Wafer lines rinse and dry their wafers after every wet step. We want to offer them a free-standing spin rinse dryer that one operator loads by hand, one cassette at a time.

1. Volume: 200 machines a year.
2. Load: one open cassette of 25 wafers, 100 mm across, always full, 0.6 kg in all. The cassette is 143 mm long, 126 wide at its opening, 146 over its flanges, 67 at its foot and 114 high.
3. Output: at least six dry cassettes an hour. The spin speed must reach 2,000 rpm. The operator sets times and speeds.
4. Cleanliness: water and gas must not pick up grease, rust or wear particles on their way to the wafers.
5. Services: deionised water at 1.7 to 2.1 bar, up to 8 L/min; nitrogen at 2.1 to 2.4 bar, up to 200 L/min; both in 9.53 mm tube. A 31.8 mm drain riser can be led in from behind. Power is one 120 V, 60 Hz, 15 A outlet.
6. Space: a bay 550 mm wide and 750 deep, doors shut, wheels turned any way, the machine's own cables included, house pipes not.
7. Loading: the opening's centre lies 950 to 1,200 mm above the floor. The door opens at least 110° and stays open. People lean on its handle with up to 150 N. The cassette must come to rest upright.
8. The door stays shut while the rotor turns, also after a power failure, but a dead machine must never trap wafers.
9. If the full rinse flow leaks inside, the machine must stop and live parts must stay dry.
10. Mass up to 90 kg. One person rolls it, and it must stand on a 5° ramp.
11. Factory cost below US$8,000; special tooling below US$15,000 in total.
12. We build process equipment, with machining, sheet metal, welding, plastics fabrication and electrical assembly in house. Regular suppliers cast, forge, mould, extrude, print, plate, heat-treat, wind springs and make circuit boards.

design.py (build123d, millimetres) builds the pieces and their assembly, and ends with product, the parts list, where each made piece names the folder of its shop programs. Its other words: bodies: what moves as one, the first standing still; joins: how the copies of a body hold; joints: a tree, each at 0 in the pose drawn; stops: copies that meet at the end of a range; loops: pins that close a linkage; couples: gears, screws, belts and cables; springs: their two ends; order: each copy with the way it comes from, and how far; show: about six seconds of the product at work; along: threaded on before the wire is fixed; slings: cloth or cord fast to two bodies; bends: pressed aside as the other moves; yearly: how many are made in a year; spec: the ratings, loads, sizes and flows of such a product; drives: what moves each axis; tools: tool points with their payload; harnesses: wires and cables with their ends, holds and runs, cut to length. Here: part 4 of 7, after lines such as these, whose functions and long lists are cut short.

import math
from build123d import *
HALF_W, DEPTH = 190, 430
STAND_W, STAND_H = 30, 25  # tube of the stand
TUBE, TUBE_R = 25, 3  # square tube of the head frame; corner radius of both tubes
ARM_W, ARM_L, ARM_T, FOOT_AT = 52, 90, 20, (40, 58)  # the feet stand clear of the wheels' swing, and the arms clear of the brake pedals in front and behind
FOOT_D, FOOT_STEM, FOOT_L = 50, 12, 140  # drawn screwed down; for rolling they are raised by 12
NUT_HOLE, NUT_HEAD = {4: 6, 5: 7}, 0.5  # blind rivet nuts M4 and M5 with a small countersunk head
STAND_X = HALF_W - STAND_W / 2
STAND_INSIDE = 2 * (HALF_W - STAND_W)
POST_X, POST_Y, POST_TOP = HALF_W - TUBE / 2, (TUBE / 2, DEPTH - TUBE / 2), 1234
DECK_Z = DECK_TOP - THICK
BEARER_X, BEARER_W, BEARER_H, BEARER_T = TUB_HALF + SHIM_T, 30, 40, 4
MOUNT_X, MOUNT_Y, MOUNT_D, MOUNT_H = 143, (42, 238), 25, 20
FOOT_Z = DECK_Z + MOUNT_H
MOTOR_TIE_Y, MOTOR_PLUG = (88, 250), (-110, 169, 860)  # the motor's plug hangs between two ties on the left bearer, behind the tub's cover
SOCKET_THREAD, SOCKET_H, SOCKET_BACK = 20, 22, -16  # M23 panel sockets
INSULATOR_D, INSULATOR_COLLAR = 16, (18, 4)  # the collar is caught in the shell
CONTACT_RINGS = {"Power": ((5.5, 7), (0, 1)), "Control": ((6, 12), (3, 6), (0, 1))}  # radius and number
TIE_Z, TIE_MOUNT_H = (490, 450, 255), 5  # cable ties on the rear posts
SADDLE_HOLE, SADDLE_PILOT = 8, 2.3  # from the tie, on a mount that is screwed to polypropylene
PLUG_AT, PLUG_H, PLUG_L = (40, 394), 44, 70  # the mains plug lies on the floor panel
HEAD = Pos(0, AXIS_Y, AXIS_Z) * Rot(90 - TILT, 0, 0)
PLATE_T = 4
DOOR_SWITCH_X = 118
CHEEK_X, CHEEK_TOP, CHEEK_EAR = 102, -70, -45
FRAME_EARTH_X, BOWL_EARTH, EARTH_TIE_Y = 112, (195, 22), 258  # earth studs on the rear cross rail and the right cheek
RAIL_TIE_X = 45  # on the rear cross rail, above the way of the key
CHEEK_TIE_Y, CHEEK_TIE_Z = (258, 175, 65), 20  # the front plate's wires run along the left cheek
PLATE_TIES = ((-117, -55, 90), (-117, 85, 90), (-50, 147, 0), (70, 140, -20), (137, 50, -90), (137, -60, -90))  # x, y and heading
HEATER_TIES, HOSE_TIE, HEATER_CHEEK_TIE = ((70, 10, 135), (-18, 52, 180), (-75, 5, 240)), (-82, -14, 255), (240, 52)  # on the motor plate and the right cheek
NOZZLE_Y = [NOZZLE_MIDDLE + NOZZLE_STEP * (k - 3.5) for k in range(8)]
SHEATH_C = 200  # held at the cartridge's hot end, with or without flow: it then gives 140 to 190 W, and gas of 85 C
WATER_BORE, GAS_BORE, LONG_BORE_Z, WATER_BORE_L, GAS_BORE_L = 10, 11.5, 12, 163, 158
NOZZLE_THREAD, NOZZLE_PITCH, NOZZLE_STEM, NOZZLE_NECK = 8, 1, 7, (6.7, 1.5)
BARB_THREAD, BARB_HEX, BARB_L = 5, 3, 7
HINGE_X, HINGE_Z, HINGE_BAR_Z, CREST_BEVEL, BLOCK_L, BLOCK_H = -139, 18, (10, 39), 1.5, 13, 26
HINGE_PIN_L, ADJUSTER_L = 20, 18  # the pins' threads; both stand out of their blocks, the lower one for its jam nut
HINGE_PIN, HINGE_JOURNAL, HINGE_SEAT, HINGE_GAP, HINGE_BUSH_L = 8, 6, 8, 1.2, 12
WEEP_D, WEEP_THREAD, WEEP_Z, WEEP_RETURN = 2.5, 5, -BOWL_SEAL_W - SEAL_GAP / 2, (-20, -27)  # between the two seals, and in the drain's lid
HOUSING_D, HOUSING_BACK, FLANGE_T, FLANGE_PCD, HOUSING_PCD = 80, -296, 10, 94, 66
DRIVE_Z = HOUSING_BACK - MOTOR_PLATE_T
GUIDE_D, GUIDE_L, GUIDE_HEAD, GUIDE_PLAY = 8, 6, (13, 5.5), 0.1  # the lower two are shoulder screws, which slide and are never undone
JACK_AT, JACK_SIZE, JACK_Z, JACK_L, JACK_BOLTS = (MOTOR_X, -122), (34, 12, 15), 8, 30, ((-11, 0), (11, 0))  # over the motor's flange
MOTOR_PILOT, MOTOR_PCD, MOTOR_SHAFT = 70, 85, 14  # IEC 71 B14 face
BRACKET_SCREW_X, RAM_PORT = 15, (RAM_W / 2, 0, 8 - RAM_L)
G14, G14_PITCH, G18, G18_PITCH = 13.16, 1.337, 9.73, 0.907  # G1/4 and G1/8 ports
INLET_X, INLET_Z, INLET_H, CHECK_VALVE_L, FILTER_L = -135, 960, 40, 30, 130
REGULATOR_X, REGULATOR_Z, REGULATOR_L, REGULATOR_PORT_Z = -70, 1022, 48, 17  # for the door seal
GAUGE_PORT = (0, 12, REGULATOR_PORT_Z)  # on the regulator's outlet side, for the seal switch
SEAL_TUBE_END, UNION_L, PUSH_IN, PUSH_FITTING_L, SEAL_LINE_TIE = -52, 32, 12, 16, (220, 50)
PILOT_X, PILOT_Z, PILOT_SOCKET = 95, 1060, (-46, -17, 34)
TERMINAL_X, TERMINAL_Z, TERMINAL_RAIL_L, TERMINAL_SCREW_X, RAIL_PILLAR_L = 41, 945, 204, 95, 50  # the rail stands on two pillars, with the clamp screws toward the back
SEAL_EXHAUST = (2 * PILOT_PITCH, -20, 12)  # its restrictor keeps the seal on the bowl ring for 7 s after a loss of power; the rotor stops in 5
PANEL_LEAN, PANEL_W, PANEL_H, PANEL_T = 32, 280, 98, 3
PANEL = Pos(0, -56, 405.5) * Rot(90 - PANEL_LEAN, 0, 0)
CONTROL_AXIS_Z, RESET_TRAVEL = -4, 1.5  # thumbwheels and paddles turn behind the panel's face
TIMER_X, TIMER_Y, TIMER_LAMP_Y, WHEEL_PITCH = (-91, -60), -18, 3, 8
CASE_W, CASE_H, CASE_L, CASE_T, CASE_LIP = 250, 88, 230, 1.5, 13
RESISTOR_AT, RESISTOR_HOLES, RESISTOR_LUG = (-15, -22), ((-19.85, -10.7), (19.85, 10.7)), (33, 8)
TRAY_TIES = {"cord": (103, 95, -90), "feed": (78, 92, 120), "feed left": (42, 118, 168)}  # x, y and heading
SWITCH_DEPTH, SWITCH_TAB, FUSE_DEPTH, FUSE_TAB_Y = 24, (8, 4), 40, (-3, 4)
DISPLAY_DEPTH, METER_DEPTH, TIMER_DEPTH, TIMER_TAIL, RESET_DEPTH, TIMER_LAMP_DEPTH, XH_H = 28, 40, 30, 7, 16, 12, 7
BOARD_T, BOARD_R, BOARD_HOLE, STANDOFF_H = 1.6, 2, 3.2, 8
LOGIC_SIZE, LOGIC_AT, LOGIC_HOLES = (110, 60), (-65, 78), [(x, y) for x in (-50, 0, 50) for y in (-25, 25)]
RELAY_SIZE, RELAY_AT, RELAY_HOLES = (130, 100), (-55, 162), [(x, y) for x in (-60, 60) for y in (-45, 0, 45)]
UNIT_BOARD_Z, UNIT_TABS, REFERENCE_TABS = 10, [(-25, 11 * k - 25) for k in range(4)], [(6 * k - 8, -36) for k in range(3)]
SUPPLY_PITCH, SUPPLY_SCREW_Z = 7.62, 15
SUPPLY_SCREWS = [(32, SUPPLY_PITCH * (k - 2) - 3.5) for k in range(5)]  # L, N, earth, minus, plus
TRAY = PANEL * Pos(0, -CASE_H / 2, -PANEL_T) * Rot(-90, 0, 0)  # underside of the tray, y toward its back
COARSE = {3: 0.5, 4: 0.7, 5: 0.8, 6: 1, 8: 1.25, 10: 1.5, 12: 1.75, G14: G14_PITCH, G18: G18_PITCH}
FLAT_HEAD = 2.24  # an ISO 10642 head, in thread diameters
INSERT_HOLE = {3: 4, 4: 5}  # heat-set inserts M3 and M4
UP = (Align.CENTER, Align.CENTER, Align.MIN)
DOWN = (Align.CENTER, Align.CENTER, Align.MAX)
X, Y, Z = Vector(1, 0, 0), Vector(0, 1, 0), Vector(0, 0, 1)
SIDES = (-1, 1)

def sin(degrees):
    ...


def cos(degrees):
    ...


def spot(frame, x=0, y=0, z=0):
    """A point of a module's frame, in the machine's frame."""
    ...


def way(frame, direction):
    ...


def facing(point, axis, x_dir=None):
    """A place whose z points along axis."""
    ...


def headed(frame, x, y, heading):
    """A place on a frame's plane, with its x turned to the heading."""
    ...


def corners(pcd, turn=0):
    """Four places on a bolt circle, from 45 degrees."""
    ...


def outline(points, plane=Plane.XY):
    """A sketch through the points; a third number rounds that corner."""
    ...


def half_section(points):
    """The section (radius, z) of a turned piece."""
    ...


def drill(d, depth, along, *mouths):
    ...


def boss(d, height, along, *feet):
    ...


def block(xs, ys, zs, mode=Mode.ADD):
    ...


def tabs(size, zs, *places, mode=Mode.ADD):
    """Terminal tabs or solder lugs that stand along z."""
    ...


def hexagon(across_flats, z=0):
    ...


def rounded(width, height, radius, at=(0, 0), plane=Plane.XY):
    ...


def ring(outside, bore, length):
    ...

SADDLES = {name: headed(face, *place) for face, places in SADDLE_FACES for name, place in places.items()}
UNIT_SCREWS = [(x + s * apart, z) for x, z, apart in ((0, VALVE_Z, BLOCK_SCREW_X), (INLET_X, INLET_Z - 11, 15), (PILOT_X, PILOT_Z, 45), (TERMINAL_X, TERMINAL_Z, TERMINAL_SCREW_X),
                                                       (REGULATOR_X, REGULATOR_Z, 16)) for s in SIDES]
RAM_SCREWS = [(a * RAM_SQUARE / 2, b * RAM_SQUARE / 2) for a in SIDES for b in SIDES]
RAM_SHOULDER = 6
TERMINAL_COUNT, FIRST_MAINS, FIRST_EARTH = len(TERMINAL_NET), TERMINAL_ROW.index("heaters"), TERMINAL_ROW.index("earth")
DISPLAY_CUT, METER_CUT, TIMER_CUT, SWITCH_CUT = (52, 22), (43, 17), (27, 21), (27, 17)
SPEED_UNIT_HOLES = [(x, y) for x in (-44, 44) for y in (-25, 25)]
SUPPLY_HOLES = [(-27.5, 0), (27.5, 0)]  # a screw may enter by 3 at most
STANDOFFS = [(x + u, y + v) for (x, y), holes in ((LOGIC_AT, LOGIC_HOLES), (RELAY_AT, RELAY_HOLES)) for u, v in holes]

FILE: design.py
def make_resistor_core():
    """The winding on its ceramic rod, potted in the case, with a lug at each end."""
    with BuildPart() as core:
        boss(10, 50, X, (-25, 0, RESISTOR_LUG[1]))
        boss(2.5, 2 * RESISTOR_LUG[0] + 4, X, (-RESISTOR_LUG[0] - 2, 0, RESISTOR_LUG[1]))
    return core.part


def board(size, holes):
    with BuildPart() as part:
        extrude(rounded(*size, BOARD_R), BOARD_T)
        drill(BOARD_HOLE, BOARD_T, Z, *[(x, y, 0) for x, y in holes])
    return part.part


def make_logic_board():
    return board(LOGIC_SIZE, LOGIC_HOLES)


def make_relay_board():
    return board(RELAY_SIZE, RELAY_HOLES)


def make_speed_unit():
    """Open chassis: an angle that carries the board and cools its thyristor bridge."""
    with BuildPart() as chassis:
        Box(100, 88, 4, align=UP)
        block((47, 50), (-44, 44), (4, 32))
        boss(7, UNIT_BOARD_Z - BOARD_T - 4, Z, *[(x, y, 4) for x in (-36, 36) for y in (-37, 37)])
        drill(3, 4, Z, *[(x, y, 0) for x, y in SPEED_UNIT_HOLES])
    return chassis.part


def make_speed_unit_board():
    top = UNIT_BOARD_Z
    with BuildPart() as unit:
        block((-46, 47), (-42, 42), (top - BOARD_T, top))
        block((38, 47), (-16, 16), (top, 30))  # bridge
        block((2, 28), (16, 38), (top, 28))  # isolating transformer
        boss(12.5, 18, Z, (8, 0, top), (24, 0, top))
        boss(9, 6, Z, *[(x, -20, top) for x in (-8, 4, 16, 28)])  # trimmers: lowest and highest speed, ramp, current limit
        tabs((6.3, 0.8), (top, top + 9), *UNIT_TABS)
        tabs((0.5, 2.8), (top, top + 8), *REFERENCE_TABS)
    return unit.part


def make_supply_terminals():
    first, last = SUPPLY_SCREWS[0][1], SUPPLY_SCREWS[-1][1]
    with BuildPart() as strip:
        block((25, 37), (first - SUPPLY_PITCH / 2, last + SUPPLY_PITCH / 2), (4, SUPPLY_SCREW_Z))
        tabs((12, 1.2), (4, 23), *[(31, first + SUPPLY_PITCH * (k - 0.5)) for k in range(6)])  # barriers
        boss(3, 1, Z, *[(x, y, SUPPLY_SCREW_Z) for x, y in SUPPLY_SCREWS])
        boss(5.4, 2, Z, *[(x, y, SUPPLY_SCREW_Z + 1) for x, y in SUPPLY_SCREWS])
    return strip.part


def make_supply():
    with BuildPart() as supply:
        Box(78, 51, 28, align=UP)
        block((25, 39), (-25.5, 25.5), (4, 28), Mode.SUBTRACT)
        boss(5, 4, X, (25, 20.5, 14))  # trimmer
        with Locations((-7, 0, 28)):
            with GridLocations(8, 8, 6, 4):
                Cylinder(2.5, 2, mode=Mode.SUBTRACT)
        drill(3, 3, Z, *[(x, y, 0) for x, y in SUPPLY_HOLES])
    return supply.part


def snap_case(bezel, cut, depth, window=None):
    """A unit that snaps into the panel: its bezel (width, height, thickness), body and barbs."""
    with BuildPart() as case:
        extrude(rounded(*bezel[:2], 1), bezel[2])
        Box(*cut, depth, align=DOWN)
        block((-4, 4), (-cut[1] / 2 - 0.5, cut[1] / 2 + 0.5), (-PANEL_T - 2, -PANEL_T))
        if window:
            with Locations((0, 0, 0.5)):
                Box(*window, bezel[2], align=UP, mode=Mode.SUBTRACT)
    return case.part


DISPLAY_WINDOW, METER_WINDOW, SWITCH_WINDOW = (44, 14), (40, 17), (24, 14)
METER_SCALE, METER_TICKS, METER_RPM = 33, 13, 3000


def make_display_case():
    with BuildPart() as case:
        add(snap_case((56, 26, 3), DISPLAY_CUT, DISPLAY_DEPTH, DISPLAY_WINDOW))
        with Locations((0, 0, -DISPLAY_DEPTH - XH_H)):  # header JST XH
            Box(14, 7.4, XH_H, align=UP)
            Box(12.5, 5.9, 5.2, align=UP, mode=Mode.SUBTRACT)
    return case.part


def make_meter_case():
    with BuildPart() as case:
        add(snap_case((47, 21, 2), METER_CUT, METER_DEPTH, METER_WINDOW))
        tabs((0.5, 2.8), (-METER_DEPTH - 5, -METER_DEPTH), (-5, 0), (5, 0))
    return case.part


def make_meter_dial():
    """Its scale reads the rotor's speed."""
    with BuildPart() as dial:
        Box(*METER_WINDOW, 0.6, align=UP)
        for k in range(METER_TICKS):
            with Locations((METER_SCALE * (k / (METER_TICKS - 1) - 0.5), 1, 0.4)):
                Box(0.4, 2.5 if k % 2 else 4, 0.2, align=(Align.CENTER, Align.MIN, Align.MIN), mode=Mode.SUBTRACT)
        with Locations((-METER_SCALE / 2, -3.5, 0.6)):
            Box(0.7, 9, 0.3, align=UP)  # the pointer, at zero
    return dial.part


def make_timer_case():
    with BuildPart() as case:
        add(snap_case((29, 23, 3), TIMER_CUT, TIMER_DEPTH))
        block((-11, 11), (-BOARD_T, 0), (-TIMER_DEPTH - TIMER_TAIL, -TIMER_DEPTH))  # solder tail of its diode board
        for k in (-1, 0, 1):
            drill(18.6, 3.4, X, (k * WHEEL_PITCH - 1.7, 0, CONTROL_AXIS_Z))
        boss(3, TIMER_CUT[0], X, (-TIMER_CUT[0] / 2, 0, CONTROL_AXIS_Z))
    return case.part


def make_thumbwheel():
    with BuildPart() as wheel:
        with BuildSketch():
            RegularPolygon(8.3, 10)
            with PolarLocations(8.2, 10):
                Circle(0.8)
            Circle(1.55, mode=Mode.SUBTRACT)
        extrude(amount=1.6, both=True)
    return wheel.part

def make_switch_case():
    with BuildPart() as case:
        add(snap_case((30, 20, 2.5), SWITCH_CUT, SWITCH_DEPTH, SWITCH_WINDOW))
        block((-5, 5), (-6.1, 6.1), (-8, 1), Mode.SUBTRACT)
        boss(2, 12.2, Y, (0, -6.1, CONTROL_AXIS_Z))
        tabs((6.3, 0.8), (-SWITCH_DEPTH - 9, -SWITCH_DEPTH), *[(a * SWITCH_TAB[0], b * SWITCH_TAB[1]) for a in SIDES for b in SIDES])
    return case.part


def make_switch_face():
    with BuildPart() as face:
        Box(*SWITCH_WINDOW, 1.2, align=UP)
        Box(10, 12.2, 1.2, align=UP, mode=Mode.SUBTRACT)
    return face.part


def make_switch_paddle():
    with BuildPart() as paddle:
        extrude(outline([(-2.8, -2.8, 2), (2.8, -2.8, 2), (2, 17, 1.5), (-2, 17, 1.5)], Plane.XZ), 6, both=True)
        drill(2.1, 12, Y, (0, -6, 0))
    return paddle.part


def make_timer_lamp():
    with BuildPart() as lamp:
        revolve(half_section([(0, 7), (3, 7, 2.8), (3, 1), (3.8, 1), (3.8, 0), (3, 0), (3, -PANEL_T), (3.4, -PANEL_T), (2.6, -TIMER_LAMP_DEPTH), (0, -TIMER_LAMP_DEPTH)]), Axis.Z)
    return lamp.part


def make_reset_body():
    with BuildPart() as body:
        revolve(half_section([(0, -2 - RESET_TRAVEL), (2.05, -2 - RESET_TRAVEL), (2.05, 1.5), (4, 1.5), (4, 0), (3, 0), (3, -PANEL_T), (3.4, -PANEL_T), (2.8, -RESET_DEPTH), (0, -RESET_DEPTH)]), Axis.Z)
        tabs((0.4, 1.8), (-RESET_DEPTH - 4, -RESET_DEPTH), (-1.5, 0), (1.5, 0))
    return body.part


def make_reset_button():
    with BuildPart() as button:
        revolve(half_section([(0, -2), (2, -2), (2, 4, 0.8), (0, 4)]), Axis.Z)
    return button.part


def make_fuse_holder():
    with BuildPart() as holder:
        revolve(half_section([(0, 16), (7, 16, 1.5), (7, 3), (8, 3), (8, 0), (6.25, 0), (6.25, -12), (5.5, -12), (5.5, -FUSE_DEPTH), (0, -FUSE_DEPTH)]), Axis.Z)
        block((-2, 2), (-6.8, 6.8), (-PANEL_T - 2, -PANEL_T))  # barbs
        tabs((4.8, 0.5), (-FUSE_DEPTH - 7, -FUSE_DEPTH), *[(0, y) for y in FUSE_TAB_Y])
        block((-4, 4), (-0.6, 0.6), (14.5, 16), Mode.SUBTRACT)
    return holder.part


def make_pot_body():
    with BuildPart() as body:
        Cylinder(8.25, 8.5, align=DOWN)
        block((-7, 7), (0, 12.5), (-3.3, -1.9))
        for x in (-5, 0, 5):
            block((x - 1.1, x + 1.1), (0, 17.5), (-3.8, -3.3))
        Cylinder(3.5, 7, align=UP)
        drill(6.05, 10, -Z, (0, 0, 7))
    return body.part


def make_pot_shaft():
    with BuildPart() as shaft:
        boss(6, 22.9, -Z, (0, 0, 20))
        block((-3, 3), (-3, -1.5), (10, 20), Mode.SUBTRACT)
    return shaft.part


def make_speed_knob():
    with BuildPart() as knob:
        revolve(half_section([(0, 17), (3, 17), (3, 4.5), (6.5, 4.5), (6.5, 1), (11.5, 1), (11.5, 3), (8.5, 6), (7.5, 20, 1.5), (0, 20)]), Axis.Z)
        block((-3, 3), (-3, -1.5), (7.5, 17))
        drill(2.4, 14, Z, *[(8.6 * cos(a), 8.6 * sin(a), 7) for a in range(15, 360, 30)])
        block((-0.4, 0.4), (1, 8), (19.5, 20), Mode.SUBTRACT)  # pointer
    return knob.part


def make_gland():
    with BuildPart() as gland:
        revolve(half_section([(4, -8), (8, -8), (8, 0), (7.6, 0), (7.6, 5.5), (10.6, 5.5), (10.6, 20), (7.6, 25), (4, 25)]), Axis.Z)
        extrude(hexagon(19), 3.5)
        drill(8, 3.5, Z, (0, 0, 0))
    return gland.part


def make_socket():
    bore, r = INSULATOR_D / 2, SOCKET_THREAD / 2
    with BuildPart() as socket:
        revolve(half_section([(bore, -12), (r, -12), (r, 0), (11.5, 0), (11.5, SOCKET_H), (bore, SOCKET_H)]), Axis.Z)
        extrude(hexagon(25), 4)
        drill(*INSULATOR_COLLAR, Z, (0, 0, 0))
        drill(20, 12, -Z, (0, 0, SOCKET_H))
    return socket.part


def contacts(name, z):
    return [(r * cos(360 * k / n), r * sin(360 * k / n), z) for r, n in CONTACT_RINGS[name] for k in range(n)]


def make_insulator(name, pin):
    with BuildPart() as insulator:
        boss(INSULATOR_D, SOCKET_H - SOCKET_BACK, Z, (0, 0, SOCKET_BACK))
        boss(*INSULATOR_COLLAR, Z, (0, 0, 0))
        drill(pin, 10, -Z, *contacts(name, SOCKET_H))
    return insulator.part


def make_tie_mount():
    with BuildPart() as mount:
        extrude(rounded(19, 19, 2), 1.5)
        Box(9, 6, TIE_MOUNT_H, align=UP)
        block((-2.5, 2.5), (-3, 3), (1.5, 3.5), Mode.SUBTRACT)
    return mount.part


def make_tie_saddle():
    with BuildPart() as saddle:
        extrude(rounded(9, SADDLE_HOLE + 9, 1, (0, SADDLE_HOLE / 2)), 1.5)
        Box(9, 6, TIE_MOUNT_H, align=UP)
        block((-2.5, 2.5), (-3, 3), (1.5, 3.5), Mode.SUBTRACT)
        drill(3.2, 1.5, Z, (0, SADDLE_HOLE, 0))
    return saddle.part


def make_mains_plug():
    """NEMA 5-15P; origin in the middle of its face, the cord leaves along +z."""
    with BuildPart() as plug:
        extrude(rounded(PLUG_H, PLUG_H, 6), PLUG_L - 22)
        with Locations((0, 0, PLUG_L - 22)):
            Cone(7.5, 5.2, 22, align=UP)
        for s in SIDES:
            block((s * 5.6, s * 7.1), (2, 8.35), (-17.5, 0))
        boss(4.75, 20.6, -Z, (0, -6.7, 0))
    return plug.part


# ---------------------------------------------------------------- standard parts

KEY_SIZE = {3: 2, 4: 2.5, 5: 3, 6: 4, 8: 5}
WASHER_T = {4: 0.8, 6: 0.7}


def screw(d, length, head, key):
    """head: its outline (radius, z) from the shank to the top."""
    top = head[-1][1]
    with BuildPart() as part:
        revolve(half_section([(0, -length), (0.39 * d, -length), (d / 2, 0.11 * d - length), *head, (0, top)]), Axis.Z)
        extrude(hexagon(key, top), -0.4 * d, mode=Mode.SUBTRACT)
    return part.part


def cap_screw(d, length):  # ISO 4762
    r = {3: 5.5, 4: 7, 5: 8.5, 6: 10, 8: 13}[d] / 2
    return screw(d, length, [(d / 2, 0), (r, 0), (r, 0.9 * d), (0.9 * r, d)], {3: 2.5, 4: 3, 5: 4, 6: 5, 8: 6}[d])


def button_screw(d, length):  # ISO 7380
    r = {3: 5.7, 4: 7.6, 5: 9.5, 6: 10.5, 8: 14}[d] / 2
    return screw(d, length, [(d / 2, 0), (r, 0), (r, 0.08 * d), (0.85 * r, 0.28 * d), (0.48 * r, 0.55 * d)], KEY_SIZE[d])


def flat_screw(d, length):  # ISO 10642
    return screw(d, length, [(d / 2, -0.62 * d), (FLAT_HEAD * d / 2, 0)], KEY_SIZE[d])


def shoulder_screw():  # ISO 7379, M6
    r, (head, height) = GUIDE_D / 2, GUIDE_HEAD
    return screw(6, GUIDE_L + 11, [(3, -GUIDE_L), (r, -GUIDE_L), (r, 0), (head / 2, 0), (head / 2, height - 0.5), (head / 2 - 0.5, height)], 4)


def tapping_screw(length):  # ST 2.9
    with BuildPart() as part:
        revolve(half_section([(0, -length), (0.3, -length), (1.45, 2.3 - length), (1.45, 0), (2.75, 0), (2.75, 1.4), (1.8, 2.4), (0, 2.4)]), Axis.Z)
        block((-1.4, 1.4), (-0.3, 0.3), (1.2, 2.4), Mode.SUBTRACT)
        block((-0.3, 0.3), (-1.4, 1.4), (1.2, 2.4), Mode.SUBTRACT)
    return part.part


def nut(d, across_flats, height):
    with BuildPart() as part:
        extrude(hexagon(across_flats), height)
        drill(d, height, Z, (0, 0, 0))
    return part.part


def lock_nut(d, across_flats, height, over_collar):  # ISO 7040
    with BuildPart() as part:
        add(nut(d, across_flats, height))
        add(ring(0.9 * across_flats, d, over_collar))
    return part.part


def washer(d):  # ISO 7089 M4, and the ribbed M6
    return ring(*{4: (9, 4.3), 6: (10, 6.4)}[d], WASHER_T[d])


def rivet_nut(d):
    """Origin in the face of its head; drawn before it is set."""
    r, length = NUT_HOLE[d] / 2, 2 * d + 2.5
    neck, thread = r - 0.65, d + 0.5 - length
    with BuildPart() as part:
        revolve(half_section([(neck, 0), (r + NUT_HEAD, 0), (r, -NUT_HEAD), (r, 0.4 - length), (r - 0.4, -length), (d / 2, -length), (d / 2, thread), (neck, thread)]), Axis.Z)
    return part.part


def insert(d, length):
    with BuildPart() as part:
        Cylinder(INSERT_HOLE[d] / 2, length, align=DOWN)
        drill(d, length, -Z, (0, 0, 0))
    return part.part


def weld_stud():  # ISO 13918 PT, M4 x 12
    with BuildPart() as stud:
        revolve(half_section([(0, 0), (2.75, 0), (2.75, 1), (2, 1), (2, 11.6), (1.6, 12), (0, 12)]), Axis.Z)
    return stud.part


def rod(d, length):
    with BuildPart() as part:
        Cylinder(d / 2, length, align=UP)
    return part.part


def o_ring(bore, cord):
    with BuildPart() as part:
        Torus((bore + cord) / 2, cord / 2)
    return part.part


# ---------------------------------------------------------------- product


def made(material, finish, *names, **words):
    return {name: {"folder": name.lower().replace(" ", "_"), "material": material, "finish": finish, **words} for name in names}


def unit(name, material, finish, grams, *threads, **words):
    return {"bought": name, "material": material, "finish": finish, "grams": grams, **({"threads": list(threads)} if threads else {}), **words}


def standard(name):
    return {"bought": name, "material": "stainless steel 316", "finish": "stainless steel"}


def male(d, start, end, pitch=None):
    return {"male": True, "d": d, "pitch": pitch or COARSE[d], "from": [0, 0, start], "to": [0, 0, end]}


def tapped(d, mouth, along, depth, pitch=None):
    return {"male": False, "d": d, "pitch": pitch or COARSE[d], "from": list(mouth), "to": list(Vector(mouth) + along * depth)}


def each(name, count):
    return [f"{name}-{k + 1}" for k in range(count)]


def one(*names):
    return [f"{name}-1" for name in names]


def joined(how, copies, *others):
    return [[a, b, how] for a in ([copies] if isinstance(copies, str) else copies) for b in others]


def paired(how, copies, others):
    return [[a, b, how] for a, b in zip(copies, others)]


def put(copies, direction, travel):
    return {"put": [copies] if isinstance(copies, str) else copies, "from": list(direction), "travel": travel}


def steps(direction, travel, *lots):
    return [put(lot, direction, travel) for lot in lots]


def joint(name, kind, frame, at, axis, on="frame", **words):
    return {"name": name, "type": kind, "on": on, "moves": name, "at": list(spot(frame, *at)), "axis": list(way(frame, axis)), **words}


WHITE, BRUSHED, POLISHED, NATURAL = "#e6e9e7 plastic", "brushed stainless steel", "polished stainless steel", "#ece7d8 plastic"
CASTOR_NAME = "instrument castor with stem M10 x 25, grey rubber wheel 75 x 25, 60 kg, with a pedal brake on wheel and swivel"
FOOT_NAME = "levelling foot 50 with rubber sole, stem M12 with hexagon socket, and its nut"
MOUNT_NAME = "rubber buffer mount 25 x 20 M6, stud 18 mm and tapped hole"
SNUBBER_NAME = "flanged rubber bush 10 x 14, flange 22 x 5, bonded to a steel sleeve for M4"
MOTOR_NAME = "brushed permanent-magnet DC motor 90 V 373 W 1750 rpm, totally enclosed, IEC 71 B14 face"
SEAL_NAME = "inflatable FKM seal 181 x 196 x 10 with steel-lined stem, folded crown, wall 0.8, 70 Shore A, travel 6"
CYLINDER_NAME = "compact air cylinder 32 x 25, single acting with spring return, rod M8 x 10"
BUTTON_NAME = "sealed push button 22 mm, momentary, changeover, 5 A"
LAMP_NAME = "domed indicator lamp 8 mm, LED 24 V 0.4 W"
LATCH_NAME = "flush lever latch 36 x 74, snap-in, with its spring"
RESET_NAME = "snap-in miniature push button 6 mm, momentary, 0.5 A"
TIMER_NAME = "three-digit BCD thumbwheel switch with detents and diodes, snap-in"
SWITCH_NAME = "paddle switch 30 x 20, two-pole, 16 A 125 V, snap-in"
POT_NAME = "panel potentiometer 10k linear 0.125 W, 6 mm D shaft, bush M7"
DISPLAY_NAME = "three-digit LED display module with TM1637 driver, 5 V 0.5 W, snap-in"
METER_NAME = "edgewise panel meter 5 V 1 mA, snap-in"
TERMINAL_NAME = "feed-through screw terminal for a 35 mm rail, 2.5 mm2 24 A, with a shaft for plug-in bridges"
EARTH_TERMINAL_NAME = "rail earth terminal 2.5 mm2, with a foot that bites the rail"
SPEED_UNIT_NAME = "SCR motor speed controller 120 V AC to 90 V DC, 6 A, with soft start and isolated speed input"
RESISTOR_NAME = "wire-wound resistor in an aluminium case, 15 ohm 50 W"
SUPPLY_NAME = "enclosed power supply 120 V AC to 24 V DC, 25 W, 1.1 A, with barrier terminals"
SOCKET_NAMES = {"Power": "M23 panel socket, 8 pins, 250 V 20 A, earth contact bonded to the shell, rear thread M20", "Control": "M23 panel socket, 19 pins, 63 V 8 A, rear thread M20"}
SIDE_PANELS = one("Left side panel", "Right side panel")
VALVE_JOINTS = ("dry valve", "purge valve", "rinse valve")
OUT, ABOVE = way(HEAD, Z), way(HEAD, Y)
PANEL_OUT, PANEL_UP = way(PANEL, Z), way(PANEL, Y)
FUSES = one("Drive fuse", "Heater fuse")
TERMINAL_COPIES = each("Rail terminal", FIRST_EARTH) + each("Earth terminal", TERMINAL_COUNT - FIRST_EARTH)
TERMINAL_UNITS = [list(pair) for pair in zip(TERMINAL_COPIES, each("Terminal bar", FIRST_EARTH) + each("Earth terminal bar", TERMINAL_COUNT - FIRST_EARTH))]
SOCKET_UNITS = [[f"{name} socket-{k}", f"{name} insulator-{k}"] for k in (1, 2) for name in SOCKET_NAMES]

# Self-adhesive tie mounts: what each sticks to, and its place, with x along the wires
TIES = {
    "left post front": ("Stand post-3", facing((-STAND_X, DEPTH - STAND_H, TIE_Z[0]), -Y, Z)),
    "left post side": ("Stand post-3", facing((-STAND_INSIDE / 2, POST_Y[1], TIE_Z[1]), X, Z)),
    "right post": ("Stand post-4", facing((STAND_X, DEPTH - STAND_H, TIE_Z[2]), -Y, -Z)),
    "seal": ("Left cheek-1", facing((-CHEEK_X - PLATE_T, SEAL_LINE_TIE[0], FOOT_Z + SEAL_LINE_TIE[1]), -X, -Y)),
    **{f"cheek {k}": ("Left cheek-1", facing((-CHEEK_X - PLATE_T, y, FOOT_Z + CHEEK_TIE_Z), -X, -Y)) for k, y in enumerate(CHEEK_TIE_Y, 1)},
    "earth": ("Right cheek-1", facing((CHEEK_X + PLATE_T, EARTH_TIE_Y, FOOT_Z + BOWL_EARTH[1]), X, -Y)),
    **{f"plate {k}": ("Front plate-1", headed(HEAD * Pos(0, 0, -PLATE_T), *place) * Rot(180, 0, 0)) for k, place in enumerate(PLATE_TIES, 1)},
    **{f"drive {k}": ("Motor plate-1", headed(HEAD * Pos(0, 0, HOUSING_BACK), *place)) for k, place in enumerate(HEATER_TIES, 1)},
    "drive hose": ("Motor plate-1", headed(HEAD * Pos(0, 0, DRIVE_Z), *HOSE_TIE) * Rot(180, 0, 0)),
    "right cheek": ("Right cheek-1", facing((CHEEK_X + PLATE_T, HEATER_CHEEK_TIE[0], FOOT_Z + HEATER_CHEEK_TIE[1]), X, (0, -1, 2))),
    "rail right": ("Head cross rail-4", facing((RAIL_TIE_X, DEPTH - TUBE, DECK_Z - TUBE / 2), -Y, X)),
    **{name: ("Left bearer-1", facing((-BEARER_X, y, DECK_Z - TUBE / 2), X, Y)) for name, y in zip(("motor", "power"), MOTOR_TIE_Y)},
    **{name: ("Control tray-1", headed(TRAY * Pos(0, 0, CASE_T), *place)) for name, place in TRAY_TIES.items()},
}
TIE_COPIES = dict(zip(TIES, each("Tie mount", len(TIES)))) | dict(zip(SADDLES, each("Tie saddle", len(SADDLES))))


def mounts_on(*hosts):
    return [TIE_COPIES[name] for name, (host, _) in TIES.items() if host in hosts]


def saddle_steps(names, direction):
    return steps(direction, 30, *[[TIE_COPIES[name].replace("Tie saddle", piece) for name in names] for piece in ("Tie saddle", "Saddle screw")])


pieces = {
    **made("stainless steel 304", BRUSHED, "Base end rail", "Base side rail", "Floor rail", "Stand cross rail", "Stand post", "Stand top rail", "Stand cap", "Ballast", "Castor bush", "Crush sleeve",
           "Front post", "Rear post", "Post cap", "Foot rail", "Deck rail", "Top rail", "Head cross rail", "Left bearer", "Right bearer", "Lever post", "Clevis", "Speed disc", "Pulley spacer", "Jack block"),
    **made("PP", WHITE, "Left side panel", "Right side panel", "Liner", "Deck", "Deck sill", "Shelf", "Left shelf strip", "Right shelf strip", "Floor", "Door sill", "Door stop", "Tub end", "Tub side", "Tub floor",
           "Tub cover", "Tub cleat", "Tub curb", "Belt hatch", "Leak spout", "Overflow lip", "Drip roof", "Shim",
           "Shroud side", "Shroud top", "Rear panel", "Terminal cover", "Cradle side", "Cradle apron", "Cradle rest", "Cradle roof", "Cradle cleat", "Access door", "Drain box", "Drain lid"),
    **made("PP", "#e9eae1 plastic", "Door ring", "Seal carrier"),
    **made("acrylic", "clear", "Access pane"),
    **made("PC", "clear", "Window"),
    **made("stainless steel 316L", BRUSHED, "Front plate", "Left cheek", "Right cheek", "Door plate", "Hinge bar", "Hinge doubler", "Door handle", "Bearing spacer"),
    **made("stainless steel 17-4PH", BRUSHED, "Shaft"),
    **made("stainless steel 304", BRUSHED, "Foot arm", threads=[tapped(FOOT_STEM, (*FOOT_AT, -ARM_T / 2), Z, ARM_T)]),
    **made("stainless steel 316L", POLISHED, "Bowl ring", "Bowl shell", "Trough", "Back wall", "Seal adapter", "Drain tube", "Water pad", "Gas pad", "Gas manifold",
           "Rotor front ring", "Rotor back disc", "Rotor rail", "Flange rail", "Retaining rod", "Drive plate"),
    **made("stainless steel 316L", BRUSHED, "Hinge block", threads=[tapped(HINGE_PIN, (0, -BLOCK_L / 2, HINGE_Z), Y, BLOCK_L)]),
    **made("stainless steel 17-4PH", BRUSHED, "Hinge pin", threads=[male(HINGE_PIN, 0, -HINGE_PIN_L)]),
    **made("stainless steel 17-4PH", BRUSHED, "Adjusting pin", threads=[male(HINGE_PIN, 0, -ADJUSTER_L)]),
    **made("PEEK", NATURAL, "Hinge bush"),
    **made("PVDF", "#2f3442 plastic", "Stop plate"),
    **made("PVDF", NATURAL, "Valve block", "Valve bonnet", "Valve cap", "Inlet block", "Nozzle core"),
    **made("PTFE", "white plastic", "Valve piston"),
    **made("rubber FKM", "black rubber", "Valve diaphragm"),  # peroxide-cured, for pure water
    **made("PVDF", NATURAL, "Water manifold", threads=[tapped(NOZZLE_THREAD, (0, y, 0), Z, LONG_BORE_Z, NOZZLE_PITCH) for y in NOZZLE_Y]),
    **made("PVDF", NATURAL, "Nozzle", threads=[male(NOZZLE_THREAD, NOZZLE_NECK[1], NOZZLE_STEM, NOZZLE_PITCH)]),
    **made("stainless steel 304", "stainless steel", "Valve spring"),
    **made("aluminium 6061-T6", "aluminium", "Bearing housing", "Motor plate", "Rotor pulley", "Motor pulley", "Positioner lever", "Cylinder bracket", "Sensor post"),
    **made("aluminium 7075-T6", "aluminium", "Positioner cam"),  # bears the roller's 730 MPa at the edges of the notch
    **made("aluminium 5052-H32", "brushed aluminium", "Control panel", "Control tray", "Control cover", "Cover bracket"),
    **made("FR4", "green", "Logic board", "Relay board"),
    "Castor head": unit(CASTOR_NAME, "zinc steel", "zinc steel", 63, male(10, 0, 25)),
    "Castor fork": unit(CASTOR_NAME, "zinc steel", "zinc steel", 153),
    "Castor wheel": unit(CASTOR_NAME, "rubber", "#55534d rubber", 101),
    "Levelling foot": unit(FOOT_NAME, "zinc steel", "zinc steel", 190, male(FOOT_STEM, 10, FOOT_L)),
    "Foot nut": unit(FOOT_NAME, "zinc steel", "zinc steel", 8, tapped(FOOT_STEM, (0, 0, 0), Z, 6)),
    "Mount stud plate": unit(MOUNT_NAME, "zinc steel", "zinc steel", 11.3, male(6, 0, -18)),
    "Mount rubber": unit(MOUNT_NAME, "rubber, 55 shore a", "black", 8.8),
    "Mount nut plate": unit(MOUNT_NAME, "zinc steel", "zinc steel", 8.4, tapped(6, (0, 0, MOUNT_H), -Z, 6)),
    "Snubber": unit(SNUBBER_NAME, "rubber CR", "black rubber", 3),
    "Snubber sleeve": unit(SNUBBER_NAME, "stainless steel 304", "stainless steel", 1.6),
    "Latch housing": unit(LATCH_NAME, "stainless steel 304", "stainless steel", 45),
    "Latch lever": unit(LATCH_NAME, "stainless steel 304", "stainless steel", 40),
    "Drain grommet": unit("EPDM pipe grommet for 31.75 tube, hole 44", "rubber EPDM", "black rubber", 11),
    "Drain hose": unit("EPDM drain hose 41.3 x 31.8", "rubber EPDM", "#77787a rubber", 250),
    "Hose clamp": unit("worm-drive hose clip 32 to 50", "stainless steel 304", "stainless steel", 25),
    "Gas heater": unit("screw-in cartridge heater 9.5 x 140, G1/4, 120 V 375 W, with an insulated type J thermocouple at its tip", "stainless steel 316", "stainless steel", 85, male(G14, 0, -8)),
    "Heat control": unit(f"potted temperature controller 50 x 50, type J, fixed at {SHEATH_C} C, off on sensor break, triac 120 V 6 A, push-in terminals", "PBT-GF30 V0", "black plastic", 85),
    "Gas thermostat": unit("bimetal disc thermostat 100 C, opens when hot, 10 A, stud M4", "bakelite", "black plastic", 6, male(4, 0, -4)),
    "Gas cut-out": unit("thermal cut-out 130 C, manual reset, 10 A, stud M4", "bakelite", "black plastic", 6, male(4, 0, -4)),
    "Blanket": unit("self-adhesive silicone heater blanket 152 x 197, 120 V 290 W, with thermostat and thermal cut-out", "silicone", "#b5482f rubber", 75, flexible=True),
    "Button body": unit(BUTTON_NAME, "stainless steel 304", "stainless steel", 29, male(22, 0, -16, 1)),
    "Start button": unit(BUTTON_NAME, "PC", "#0f9468 plastic", 2),
    "Stop button": unit(BUTTON_NAME, "PC", "#c81e37 plastic", 2),
    "Button nut": unit(BUTTON_NAME, "nickel brass", "nickel", 5, tapped(22, (0, 0, 0), Z, 3, 1)),
    "Lamp bezel": unit(LAMP_NAME, "nickel brass", "nickel", 4, male(8, 0, -16, 0.75)),
    "Heater lens": unit(LAMP_NAME, "PC", "#d9cdb4 plastic", 0.3),
    "Power lens": unit(LAMP_NAME, "PC", "#a3323f plastic", 0.3),
    "Green lens": unit(LAMP_NAME, "PC", "#2c8747 plastic", 0.3),
    "Lamp nut": unit(LAMP_NAME, "nickel brass", "nickel", 0.6, tapped(8, (0, 0, 0), Z, 2, 0.75)),
    "Door bumper": unit("push-in stem bumper 8 x 3, hole 3", "rubber PU", "black rubber", 0.2),
    "Tube bush": unit("nylon press-in sleeve 4.8 x 9, hole 6.5", "PA6", "black plastic", 0.15),
    "Door switch": unit("reed switch M8 x 32, 24 V 0.5 A, with lock nut", "stainless steel 304", "stainless steel", 10, male(8, 0, -32, 1)),
    "Door magnet": {"bought": "MAGNET 6x6"},
    "Door seal": unit(SEAL_NAME, "rubber FKM", "black rubber", 33),
    "Stem liner": unit(SEAL_NAME, "stainless steel 316", "stainless steel", 0.05),
    "Seal barb": unit("barb fitting M5 for 4 x 2.5 tube, with gasket", "stainless steel 316", "stainless steel", 1.4, male(BARB_THREAD, 0, -4)),
    "Seal tube": unit("PU hose 4 x 2.4", "TPU", "#c2903f plastic", 1, flexible=True),
    "Rod sleeve": unit("slit PFA snap-on sleeve 8 x 6", "PFA", NATURAL, 5.5, flexible=True),
    "Bowl seal": unit("rotary shaft seal 30 x 47 x 7, FKM, with a springless PTFE-faced lip for dry running", "rubber FKM", "black rubber", 13),
    "Magnetic seal": unit("magnetic-fluid shaft seal 30 x 47 x 10", "stainless steel 430", "stainless steel", 70),
    "Bearing inner ring": {"bought": "BEARING 6205"},
    "Bearing outer ring": {"bought": "BEARING 6205"},
    "Bearing circlip": unit("bore circlip DIN 472 52 x 2, groove 55 x 2.15", "spring steel", "blackened spring steel", 8.8, flexible=True),
    "Roller inner ring": {"bought": "BEARING 625"},
    "Roller outer ring": {"bought": "BEARING 625"},
    "Lever bush": unit("sintered bronze bush 8 x 12 x 8", "sintered bronze", "bronze", 3.3),
    "Motor case": unit(MOTOR_NAME, "steel", "black paint", 7600, *[tapped(6, (x, y, 0), Z, 12) for x, y in corners(MOTOR_PCD)]),
    "Motor shaft": unit(MOTOR_NAME, "steel C45", "steel", 105, tapped(5, (0, 0, -30), Z, 12.5)),
    "Drive belt": unit("cogged V-belt ZX 22, 10 x 6, inside length 560", "rubber", "black rubber", 34, flexible=True),  # drawn without its cogs
    "Nose key": unit("parallel key DIN6885 A 6 x 6 x 14", "stainless steel 316", "stainless steel", 3.6),
    "Tail key": unit("parallel key DIN6885 A 6 x 6 x 50", "steel C45", "steel", 14),
    "Motor key": unit("parallel key DIN6885 A 5 x 5 x 20", "steel C45", "steel", 3.7),
    "Guide screw": unit("shoulder screw ISO7379 8 x 6, thread M6", "stainless steel 304", "stainless steel", 10, male(6, -GUIDE_L, -GUIDE_L - 11)),
    "Frame washer": unit("heavy washer DIN7349 M8, 8.4 x 21 x 4", "stainless steel 316", "stainless steel", 9.2),
    "Mount washer": unit("ribbed safety washer M6, 6.4 x 10 x 0.7", "stainless steel 304", "stainless steel", 0.25),  # the screw takes 5.3 of the mount's 6 of thread
    "Shaft washer": unit("large washer ISO7093 M8, 8.4 x 24 x 2", "stainless steel 316", "stainless steel", 6),
    "Pulley washer": unit("large washer 5.3 x 20 x 2", "stainless steel 304", "stainless steel", 4.6),
    "Lever washer": unit("large washer ISO7093 M5, 5.3 x 15 x 1.2", "stainless steel 304", "stainless steel", 1.5),
    "Clevis pin": unit("coiled spring pin ISO8750 5 x 16", "stainless steel 304", "stainless steel", 1.5),  # 5.25 across before it is driven in; drawn as a fitted tube
    "Speed sensor": unit("slotted optical sensor, gap 5, 5 V 0.1 W", "PBT-GF30", "black plastic", 6),
    "Cylinder body": unit(CYLINDER_NAME, "aluminium", "aluminium", 300, *[tapped(6, (x, y, 0), -Z, 12) for x, y in RAM_SCREWS], tapped(G18, RAM_PORT, -X, 7.5)),
    "Cylinder rod": unit(CYLINDER_NAME, "stainless steel 304", "stainless steel", 70, male(8, RAM_SHOULDER, RAM_SHOULDER + 10)),
    "Check valve": unit("inline check valve G1/4 male to G1/4 female, opens at 0.07 bar, FKM seat", "stainless steel 316", "stainless steel", 60, male(G14, 0, -7), tapped(G14, (0, 0, CHECK_VALVE_L), -Z, 10)),
    "Seal regulator": unit("miniature pressure regulator with back-flow valve, set to 1 bar, push-in ports for 4 mm tube, gauge port G1/8", "PBT-GF30", "grey plastic", 60, tapped(G18, GAUGE_PORT, -Y, 8),
                           *[tapped(5, (x - REGULATOR_X, 0, 0), Z, 10) for x, _ in UNIT_SCREWS[8:]]),
    "Seal union": unit("push-in union for 4 mm tube", "PBT-GF30", "grey plastic", 3),
    "Gas filter": unit("inline gas filter 0.2 um, 200 L/min, G1/4 to 3/8 inch tube", "PFA", NATURAL, 90, male(G14, 0, -7)),
    # all fittings with parallel threads come with a seal under the hexagon, which is not drawn
    "Tube fitting": unit("PFA compression fitting G1/4 to 3/8 inch tube", "PFA", NATURAL, 12, male(G14, 0, -7)),
    "Inlet fitting": unit("PFA compression fitting G1/4 to 3/8 inch tube, long body", "PFA", NATURAL, 19, male(G14, 0, -7)),
    "Tube elbow": unit("PFA swivel compression elbow G1/4 to 3/8 inch tube", "PFA", NATURAL, 19, male(G14, 0, -7)),
    "Pilot fitting": unit("push-in fitting M5 to 4 mm tube, round, with hexagon socket", "nickel brass", "nickel", 4, male(5, 0, -4)),
    "Weep fitting": unit("push-in fitting M5 to 4 mm tube, round, with hexagon socket", "stainless steel 316", "stainless steel", 4, male(WEEP_THREAD, 0, -4)),
    **{name: unit("push-in fitting G1/8 to 4 mm tube", "stainless steel 316", "stainless steel", 9, male(G18, 0, -6)) for name in ("Pilot feed fitting", "Cylinder fitting")},
    "Pressure switch": unit("fixed pressure switch 1.4 bar, G1/8, 24 V 1 A", "stainless steel 316", "black plastic", 55, male(G18, 0, -7)),
    "Seal switch": unit("fixed pressure switch 0.8 bar, G1/8, 24 V 1 A", "stainless steel 316", "black plastic", 55, male(G18, 0, -7)),
    "Leak switch": unit("drip-pan float switch in a guard, reed contact, opens at 4 mm of water, 24 V 0.5 A", "PP", "grey plastic", 14),
    "Pilot bank": unit("five normally closed 3/2 solenoid pilot valves on a base, 24 V 2 W each, the fifth with its own exhaust port M5, wired in station order to a Micro-Fit socket with two commons", "aluminium", "dark grey paint", 380, *[tapped(5, (x - PILOT_X, 0, 0), Z, 10) for x, _ in UNIT_SCREWS[4:6]],
                       tapped(5, SEAL_EXHAUST, Y, 5)),
    "Seal restrictor": unit("exhaust restrictor M5, fixed orifice 0.1, with sintered filter", "stainless steel 316", "stainless steel", 3, male(5, 0, -4)),
    "Terminal rail": unit(f"top-hat rail 35 x 7.5, {TERMINAL_RAIL_L} long", "zinc steel", "zinc steel", 72),
    "Rail terminal": unit(TERMINAL_NAME, "PA6-GF30 V0", "light grey plastic", 4.3),
    "Terminal bar": unit(TERMINAL_NAME, "nickel brass", "nickel", 3),
    "Earth terminal": unit(EARTH_TERMINAL_NAME, "PA6-GF30 V0", "#7fae2e plastic", 4),
    "Earth terminal bar": unit(EARTH_TERMINAL_NAME, "nickel brass", "nickel", 7),
    "Terminal partition": unit("partition and end plate for rail terminals 2.5 mm2", "PA6-GF30 V0", "#d9772b plastic", 4),
    "End stop": unit("screw-clamp end stop for a 35 mm rail", "PA6-GF30 V0", "grey plastic", 9),
    "Terminal bridge": unit("plug-in bridge for rail terminals, 2 ways, pitch 5.2", "brass", "red plastic", 0.8),
    "Neutral bridge": unit("plug-in bridge for rail terminals, 3 ways, pitch 5.2", "brass", "blue plastic", 1.2),
    **{name: unit("PFA tubing 9.53 x 6.35", "PFA", NATURAL, 15, flexible=True) for name in ("Feed line", "Water line", "Gas line")},
    "Speed unit": unit(SPEED_UNIT_NAME, "aluminium", "aluminium", 120, *[tapped(3, (x, y, 0), Z, 4) for x, y in SPEED_UNIT_HOLES]),
    "Speed unit board": unit(SPEED_UNIT_NAME, "FR4", "#2f6b3c plastic", 220),
    "Brake resistor": unit(RESISTOR_NAME, "aluminium", "gold anodised aluminium", 20),
    "Resistor core": unit(RESISTOR_NAME, "bakelite", "black plastic", 12),
    "Supply": unit(SUPPLY_NAME, "aluminium", "aluminium", 158, *[tapped(3, (x, y, 0), Z, 3) for x, y in SUPPLY_HOLES]),
    "Supply terminals": unit(SUPPLY_NAME, "PA6 V0", "black plastic", 12),
    "Display case": unit(DISPLAY_NAME, "ABS", "#2c2c30 plastic", 25),
    "Display lens": unit(DISPLAY_NAME, "acrylic", "#35171d plastic", 1),
    "Meter case": unit(METER_NAME, "ABS", "#a9a5a0 plastic", 35),
    "Meter dial": unit(METER_NAME, "acrylic", "#dccf9a plastic", 1),
    "Meter lens": unit(METER_NAME, "acrylic", "clear", 0.4),
    "Timer case": unit(TIMER_NAME, "ABS", "#2c2c30 plastic", 18),
    "Thumbwheel": unit(TIMER_NAME, "acetal (POM)", "#b9b9bd plastic", 1),
    "Switch case": unit(SWITCH_NAME, "PA6 V0", "black plastic", 14),
    "Switch face": unit(SWITCH_NAME, "PA6 V0", "white plastic", 0.3),
    "Switch paddle": unit(SWITCH_NAME, "PA6 V0", "black plastic", 1.2),
    "Timer lamp": unit("snap-in LED indicator 6 mm, red, 5 V 0.1 W", "PC", "#b53c48 plastic", 1),
    "Reset body": unit(RESET_NAME, "PA6", "black plastic", 2),
    "Reset button": unit(RESET_NAME, "PA6", "black plastic", 0.1),
    **{name: unit(f"snap-in panel fuse holder with 3AG slow-blow fuse {amps} A 250 V", "PA6 V0", "#3a3a3c plastic", 12) for name, amps in (("Drive fuse", 7), ("Heater fuse", 10))},
    "Pot body": unit(POT_NAME, "zinc steel", "zinc steel", 6.5, male(7, 1, 7, 0.75)),
    "Pot shaft": unit(POT_NAME, "aluminium", "aluminium", 1.6),
    "Pot nut": unit(POT_NAME, "nickel brass", "nickel", 0.8, tapped(7, (0, 0, 0), Z, 2.5, 0.75)),
    "Speed knob": unit("skirted push-on knob 23 x 19, 6 mm D shaft", "ABS", "black plastic", 5),
    "Gland": {"bought": "GLAND M16", "finish": "black plastic"},
    "Gland nut": unit("gland lock nut M16 x 1.5", "PA6", "black plastic", 1.3, tapped(16, (0, 0, 0), Z, 5, 1.5)),
    # the controller's sockets have female contacts and the head's male, so that no live pin is bare; drawn alike
    **{f"{name} socket": unit(sold, "nickel brass", "nickel", 35, male(SOCKET_THREAD, 0, -12, 1.5)) for name, sold in SOCKET_NAMES.items()},
    **{f"{name} insulator": unit(sold, "PA6-GF30 V0", "black plastic", 10) for name, sold in SOCKET_NAMES.items()},
    "Socket nut": unit("lock nut M20 x 1.5", "nickel brass", "nickel", 5, tapped(SOCKET_THREAD, (0, 0, 0), Z, 3, 1.5)),
    "Tie mount": unit("self-adhesive cable tie mount 19 x 19", "PA6", "black plastic", 0.8),
    "Tie saddle": unit("screw-on cable tie mount 9 x 17, hole 3.2", "PA6", "black plastic", 0.4),
    "Mains plug": unit("moulded mains plug 5-15P with 5 mA earth-leakage trip, 120 V 15 A", "PVC", "black plastic", 130),
    "Earth nut": unit("lock nut M4 with captive toothed washer", "stainless steel 304", "stainless steel", 0.8, tapped(4, (0, 0, 0), Z, 3.2)),
    "Earth stud": unit("weld stud M4 x 12, ISO 13918 PT, aluminium", "aluminium 5052-H32", "aluminium", 0.4, male(4, 1, 12)),
    "Bond stud": unit("weld stud M4 x 12, ISO 13918 PT, stainless", "stainless steel 304", "stainless steel", 1.1, male(4, 1, 12)),
    **{name: unit(f"blind rivet nut M{d}, small countersunk head, sheet 0.5-3, stainless", "stainless steel 304", "stainless steel", grams, tapped(d, (0, 0, -d - 2), -Z, d + 0.5))
       for name, d, grams in (("Panel nut", 4, 1.1), ("Floor nut", 5, 1.7))},
    "Shroud insert": {"bought": "INSERT M4x5"},
    "Hatch insert": {"bought": "INSERT M4x6"},
    "Door insert": {"bought": "INSERT M4x8"},
    "Cradle insert": {"bought": "INSERT M3x6"},
    "Panel stud": unit("weld stud M3 x 6", "aluminium 5052-H32", "aluminium", 0.2, male(3, 0, 6)),
    "Standoff": {"bought": "STANDOFF M3x8"},
    "Rail pillar": unit(f"hexagon spacer M5 x {RAIL_PILLAR_L}, 8 across flats, tapped at both ends", "stainless steel 304", "stainless steel", 18, tapped(5, (0, 0, 0), Z, 12), tapped(5, (0, 0, RAIL_PILLAR_L), -Z, 12)),
    "Window O-ring": {"bought": "ORING 178x3", "material": "silicone", "finish": "black rubber"},  # 50 Shore A: about 700 N on twelve screws
    **{name: {"bought": f"ORING {size}", "material": "rubber FKM"} for name, size in (("Jet O-ring", "8x2"), ("Nozzle O-ring", "11x2"), ("Stem O-ring", "7.2x1.5"), ("Piston O-ring", "28x2"))},
    **{name: standard(size) for name, size in {
        "Frame bolt": "ISO4762 M8x70", "Frame nut": "ISO7040 M8", "Side screw": "ISO7380 M4x25", "Side washer": "ISO7089 M4",
        "Rear screw": "ISO7380 M4x25", "Rear washer": "ISO7089 M4", "Floor screw": "ISO10642 M5x25", "Tub screw": "ISO7380 M4x12", "Tub washer": "ISO7089 M4",
        "Tub cover screw": "ISO7380 M4x16", "Hatch screw": "ISO7380 M4x12", "Heat control screw": "ISO4762 M5x30",
        "Shroud screw": "ISO7380 M4x8", "Apron screw": "ISO10642 M4x20", "Pane screw": "ISO7380 M4x12", "Pane washer": "ISO7089 M4", "Mount nut": "ISO7040 M6", "Mount screw": "ISO4762 M6x10", "Snubber screw": "ISO7380 M4x25",
        "Water screw": "ISO4762 M4x30", "Water washer": "ISO7089 M4", "Gas screw": "ISO4762 M4x35", "Door screw": "ISO10642 M4x25", "Carrier screw": "ISO10642 M4x12", "Handle screw": "ISO7380 M4x12", "Jam nut": "ISO4035 M8",
        "Rotor bolt": "ISO10642 M6x16", "Stop screw": "ISO10642 M4x8", "Shaft screw": "ISO7380 M8x16", "Housing screw": "ISO4762 M6x20", "Plate screw": "ISO4762 M6x16",
        "Motor screw": "ISO4762 M6x16", "Jack screw": f"ISO4762 M6x{JACK_L}", "Jack bolt": "ISO4762 M5x25", "Cheek screw": "ISO4762 M6x16", "Pulley screw": "ISO4762 M5x12", "Sensor screw": "ISO4762 M5x65", "Lever screw": "ISO4762 M5x55",
        "Roller screw": "ISO4762 M5x16", "Bracket screw": "ISO4762 M5x20", "Cylinder screw": "ISO7380 M6x20", "Bonnet screw": "ISO4762 M4x45",
        "Unit screw": "ISO7380 M5x20", "Block screw": "ISO7380 M5x25", "Panel screw": "ISO7380 M3x12", "Stud nut": "ISO4032 M3", "Board screw": "ISO7380 M3x6", "Chassis screw": "ISO7380 M3x5", "Under screw": "ISO7380 M3x4", "Cover screw": "TAPPING 2.9x6.5",
        "Resistor screw": "ISO7380 M3x8", "Resistor nut": "ISO4032 M3", "Saddle screw": "TAPPING 2.9x6.5", "Leak switch screw": "TAPPING 2.9x6.5", "Rail screw": "ISO7380 M5x10",
    }.items()},
}
pieces["Front plate"]["threads"] = [tapped(8, (DOOR_SWITCH_X, 0, 0), -Z, PLATE_T, 1)]

bodies = {
    "frame": ["Base end rail-1"],
    "rotor": [*one("Shaft", "Bearing spacer", "Drive plate", "Nose key", "Tail key", "Rotor pulley", "Positioner cam", "Speed disc", "Rotor front ring", "Rotor back disc", "Retaining rod", "Rod sleeve", "Stop plate"),
              *each("Bearing inner ring", 2), *each("Shaft washer", 2), *each("Shaft screw", 2), *each("Rotor rail", 4), *each("Flange rail", 2), *each("Rotor bolt", 4), *each("Stop screw", 2)],
    "motor": one("Motor shaft", "Motor key", "Motor pulley", "Pulley washer", "Pulley screw"),
    "door": [*one("Door plate", "Door ring", "Seal carrier", "Door seal", "Stem liner", "Seal barb", "Window", "Window O-ring", "Hinge bar", "Door handle", "Door magnet"), *each("Hinge bush", 2),
             *each("Door insert", 12), *each("Carrier screw", 8), *each("Door screw", 4), *each("Handle screw", 2)],
    "positioner": one("Cylinder rod", "Clevis", "Clevis pin"),
    "lever": one("Positioner lever", "Lever bush", "Roller inner ring", "Roller screw"),
    "roller": one("Roller outer ring"),
    **{name: [f"{piece}-{k + 1}" for piece in ("Valve piston", "Valve diaphragm", "Stem O-ring", "Piston O-ring")] for k, name in enumerate(VALVE_JOINTS)},
    "start": one("Start button"),
    "stop": one("Stop button"),
    "rinse speed": ["Pot shaft-1", "Speed knob-1"],
    "dry speed": ["Pot shaft-2", "Speed knob-2"],
    "reset": one("Reset button"),
    "power switch": ["Switch paddle-1"],
    "heater switch": ["Switch paddle-2"],
    **{f"digit {k}": [f"Thumbwheel-{k}"] for k in range(1, 7)},
    "access door": [*one("Access door", "Access pane"), *each("Pane washer", 4), *each("Pane screw", 4), *each("Latch housing", 2)],
    **{f"latch {k}": [f"Latch lever-{k}"] for k in (1, 2)},
    **{f"swivel {k}": [f"Castor fork-{k}"] for k in range(1, 5)},
    **{f"wheel {k}": [f"Castor wheel-{k}"] for k in range(1, 5)},
}

joins = [
    # TIG: the stand. Posts and castors count front left, front right, rear left, rear right.
    *joined("weld", each("Base side rail", 2), *each("Base end rail", 2), *each("Floor rail", 2)),
    *paired("weld", each("Stand post", 4), ["Base side rail-1", "Base side rail-2", "Base end rail-2", "Base end rail-2"]),
    *paired("weld", each("Stand post", 4), each("Stand top rail", 2) * 2),
    *paired("weld", each("Stand post", 4), sorted(each("Stand cross rail", 2) * 2)),
    *paired("weld", each("Castor bush", 4), sorted(each("Base end rail", 2) * 2)),
    *paired("weld", each("Foot arm", 4), each("Stand cap", 4)),
    *joined("weld", "Ballast-1", *each("Base side rail", 2)),
    *paired("weld", each("Stand cap", 8), sorted(each("Base end rail", 2) * 2) + each("Stand top rail", 2) * 2),
    # TIG: the head frame
    *[[f"{rail}-{k}", f"{post}-{k}", "weld"] for rail in ("Foot rail", "Deck rail", "Top rail") for post in ("Front post", "Rear post") for k in (1, 2)],
    *joined("weld", ["Head cross rail-1", "Head cross rail-3"], *each("Front post", 2)),
    *joined("weld", ["Head cross rail-2", "Head cross rail-4"], *each("Rear post", 2)),
    *joined("weld", one("Left bearer", "Right bearer"), "Head cross rail-3", "Head cross rail-4"),
    *paired("weld", each("Post cap", 4), each("Front post", 2) + each("Rear post", 2)),
    *paired("weld", each("Crush sleeve", 8), sorted(each("Stand top rail", 2) * 2) + sorted(each("Foot rail", 2) * 2)),
    *paired("weld", each("Bond stud", 2), ["Head cross rail-4", "Right cheek-1"]),  # stud welds
    # rivet nuts in the tubes
    *paired("crimp", each("Panel nut", 18), [tube for k in (1, 2) for tube in [f"Stand post-{k}"] * 2 + [f"Stand post-{k + 2}"] * 2 + [f"Deck rail-{k}"] * 2] + sorted(each("Rear post", 2) * 3)),
    *paired("crimp", each("Floor nut", 4), each("Floor rail", 2) * 2),
    *paired("press", each("Shroud insert", 4), sorted(each("Shroud side", 2) * 2)),
    *paired("press", each("Cradle insert", 4), sorted(each("Cradle side", 2) * 2)),
    *joined("press", each("Door insert", 12), "Seal carrier-1"), *paired("press", each("Hatch insert", 8), ["Tub end-1"] * 4 + ["Rear panel-1"] * 4),
    # hot air and rod: the polypropylene; sides, deck, shelf and sill are welded on the frame, and stay there
    *joined("weld", "Shelf-1", "Left shelf strip-1", "Right shelf strip-1"),
    *paired("weld", SIDE_PANELS * 3, one("Left shelf strip", "Right shelf strip") + each("Liner", 2) + each("Door stop", 2)),
    *joined("weld", SIDE_PANELS, "Deck-1", "Door sill-1"),
    *joined("weld", "Deck-1", "Deck sill-1"),
    *joined("weld", each("Tub side", 2), *one("Tub end", "Tub curb")),
    *joined("weld", "Tub cover-1", *each("Tub cleat", 2)),
    *joined("weld", "Rear panel-1", "Drip roof-1"), *joined("weld", "Tub end-1", "Overflow lip-1"),
    *joined("weld", "Tub floor-1", *each("Tub side", 2), *one("Tub end", "Tub curb", "Drain box", "Leak spout")),
    *joined("weld", "Drain box-1", "Drain lid-1"),
    *joined("weld", "Shroud top-1", *each("Shroud side", 2)),
    *joined("weld", each("Cradle side", 2), *one("Cradle apron", "Cradle rest", "Cradle roof")),
    *joined("weld", "Floor-1", "Cradle cleat-1"),
    # TIG: bowl, rotor and door. Wetted seams are welded right through, all round and under purge gas, and dressed before the electropolish.
    *joined("weld", one("Front plate", "Back wall"), *one("Trough", "Left cheek", "Right cheek")),
    *joined("weld", "Bowl ring-1", *one("Bowl shell", "Trough")),
    *joined("weld", "Front plate-1", "Bowl ring-1", *each("Hinge block", 2)),
    *joined("weld", "Hinge doubler-1", "Front plate-1", *each("Hinge block", 2)),
    *joined("weld", "Bowl shell-1", *one("Back wall", "Trough", "Water pad", "Gas pad")),
    *joined("weld", "Back wall-1", *one("Seal adapter", "Drain tube")),
    *joined("weld", one("Rotor front ring", "Rotor back disc"), *each("Rotor rail", 4), *each("Flange rail", 2), "Retaining rod-1"),
    *joined("weld", "Door plate-1", "Hinge bar-1"),
    *joined("weld", "Control panel-1", *each("Panel stud", 5), "Earth stud-5"), *joined("weld", "Control tray-1", *each("Earth stud", 4)),  # stud welds
    *joined("snap", "Rod sleeve-1", "Retaining rod-1"),
    *paired("snap", each("Valve diaphragm", 3), each("Valve piston", 3)),
    *joined("press", "Seal adapter-1", "Bowl seal-1", "Magnetic seal-1"),  # the lip seal's rubber case is 0.2 over size; drawn as fitted
    *joined("press", "Shaft-1", *each("Bearing inner ring", 2)),
    *joined("press", "Hinge bar-1", *each("Hinge bush", 2)),
    *paired("press", one("Lever bush", "Clevis pin"), one("Positioner lever", "Clevis")),
    *paired("press", each("Nozzle core", 8), each("Nozzle", 8)),  # the water drives each core onto its seat
    *joined("press", "Control tray-1", *each("Standoff", len(STANDOFFS))),  # self-clinching; drawn without their heads
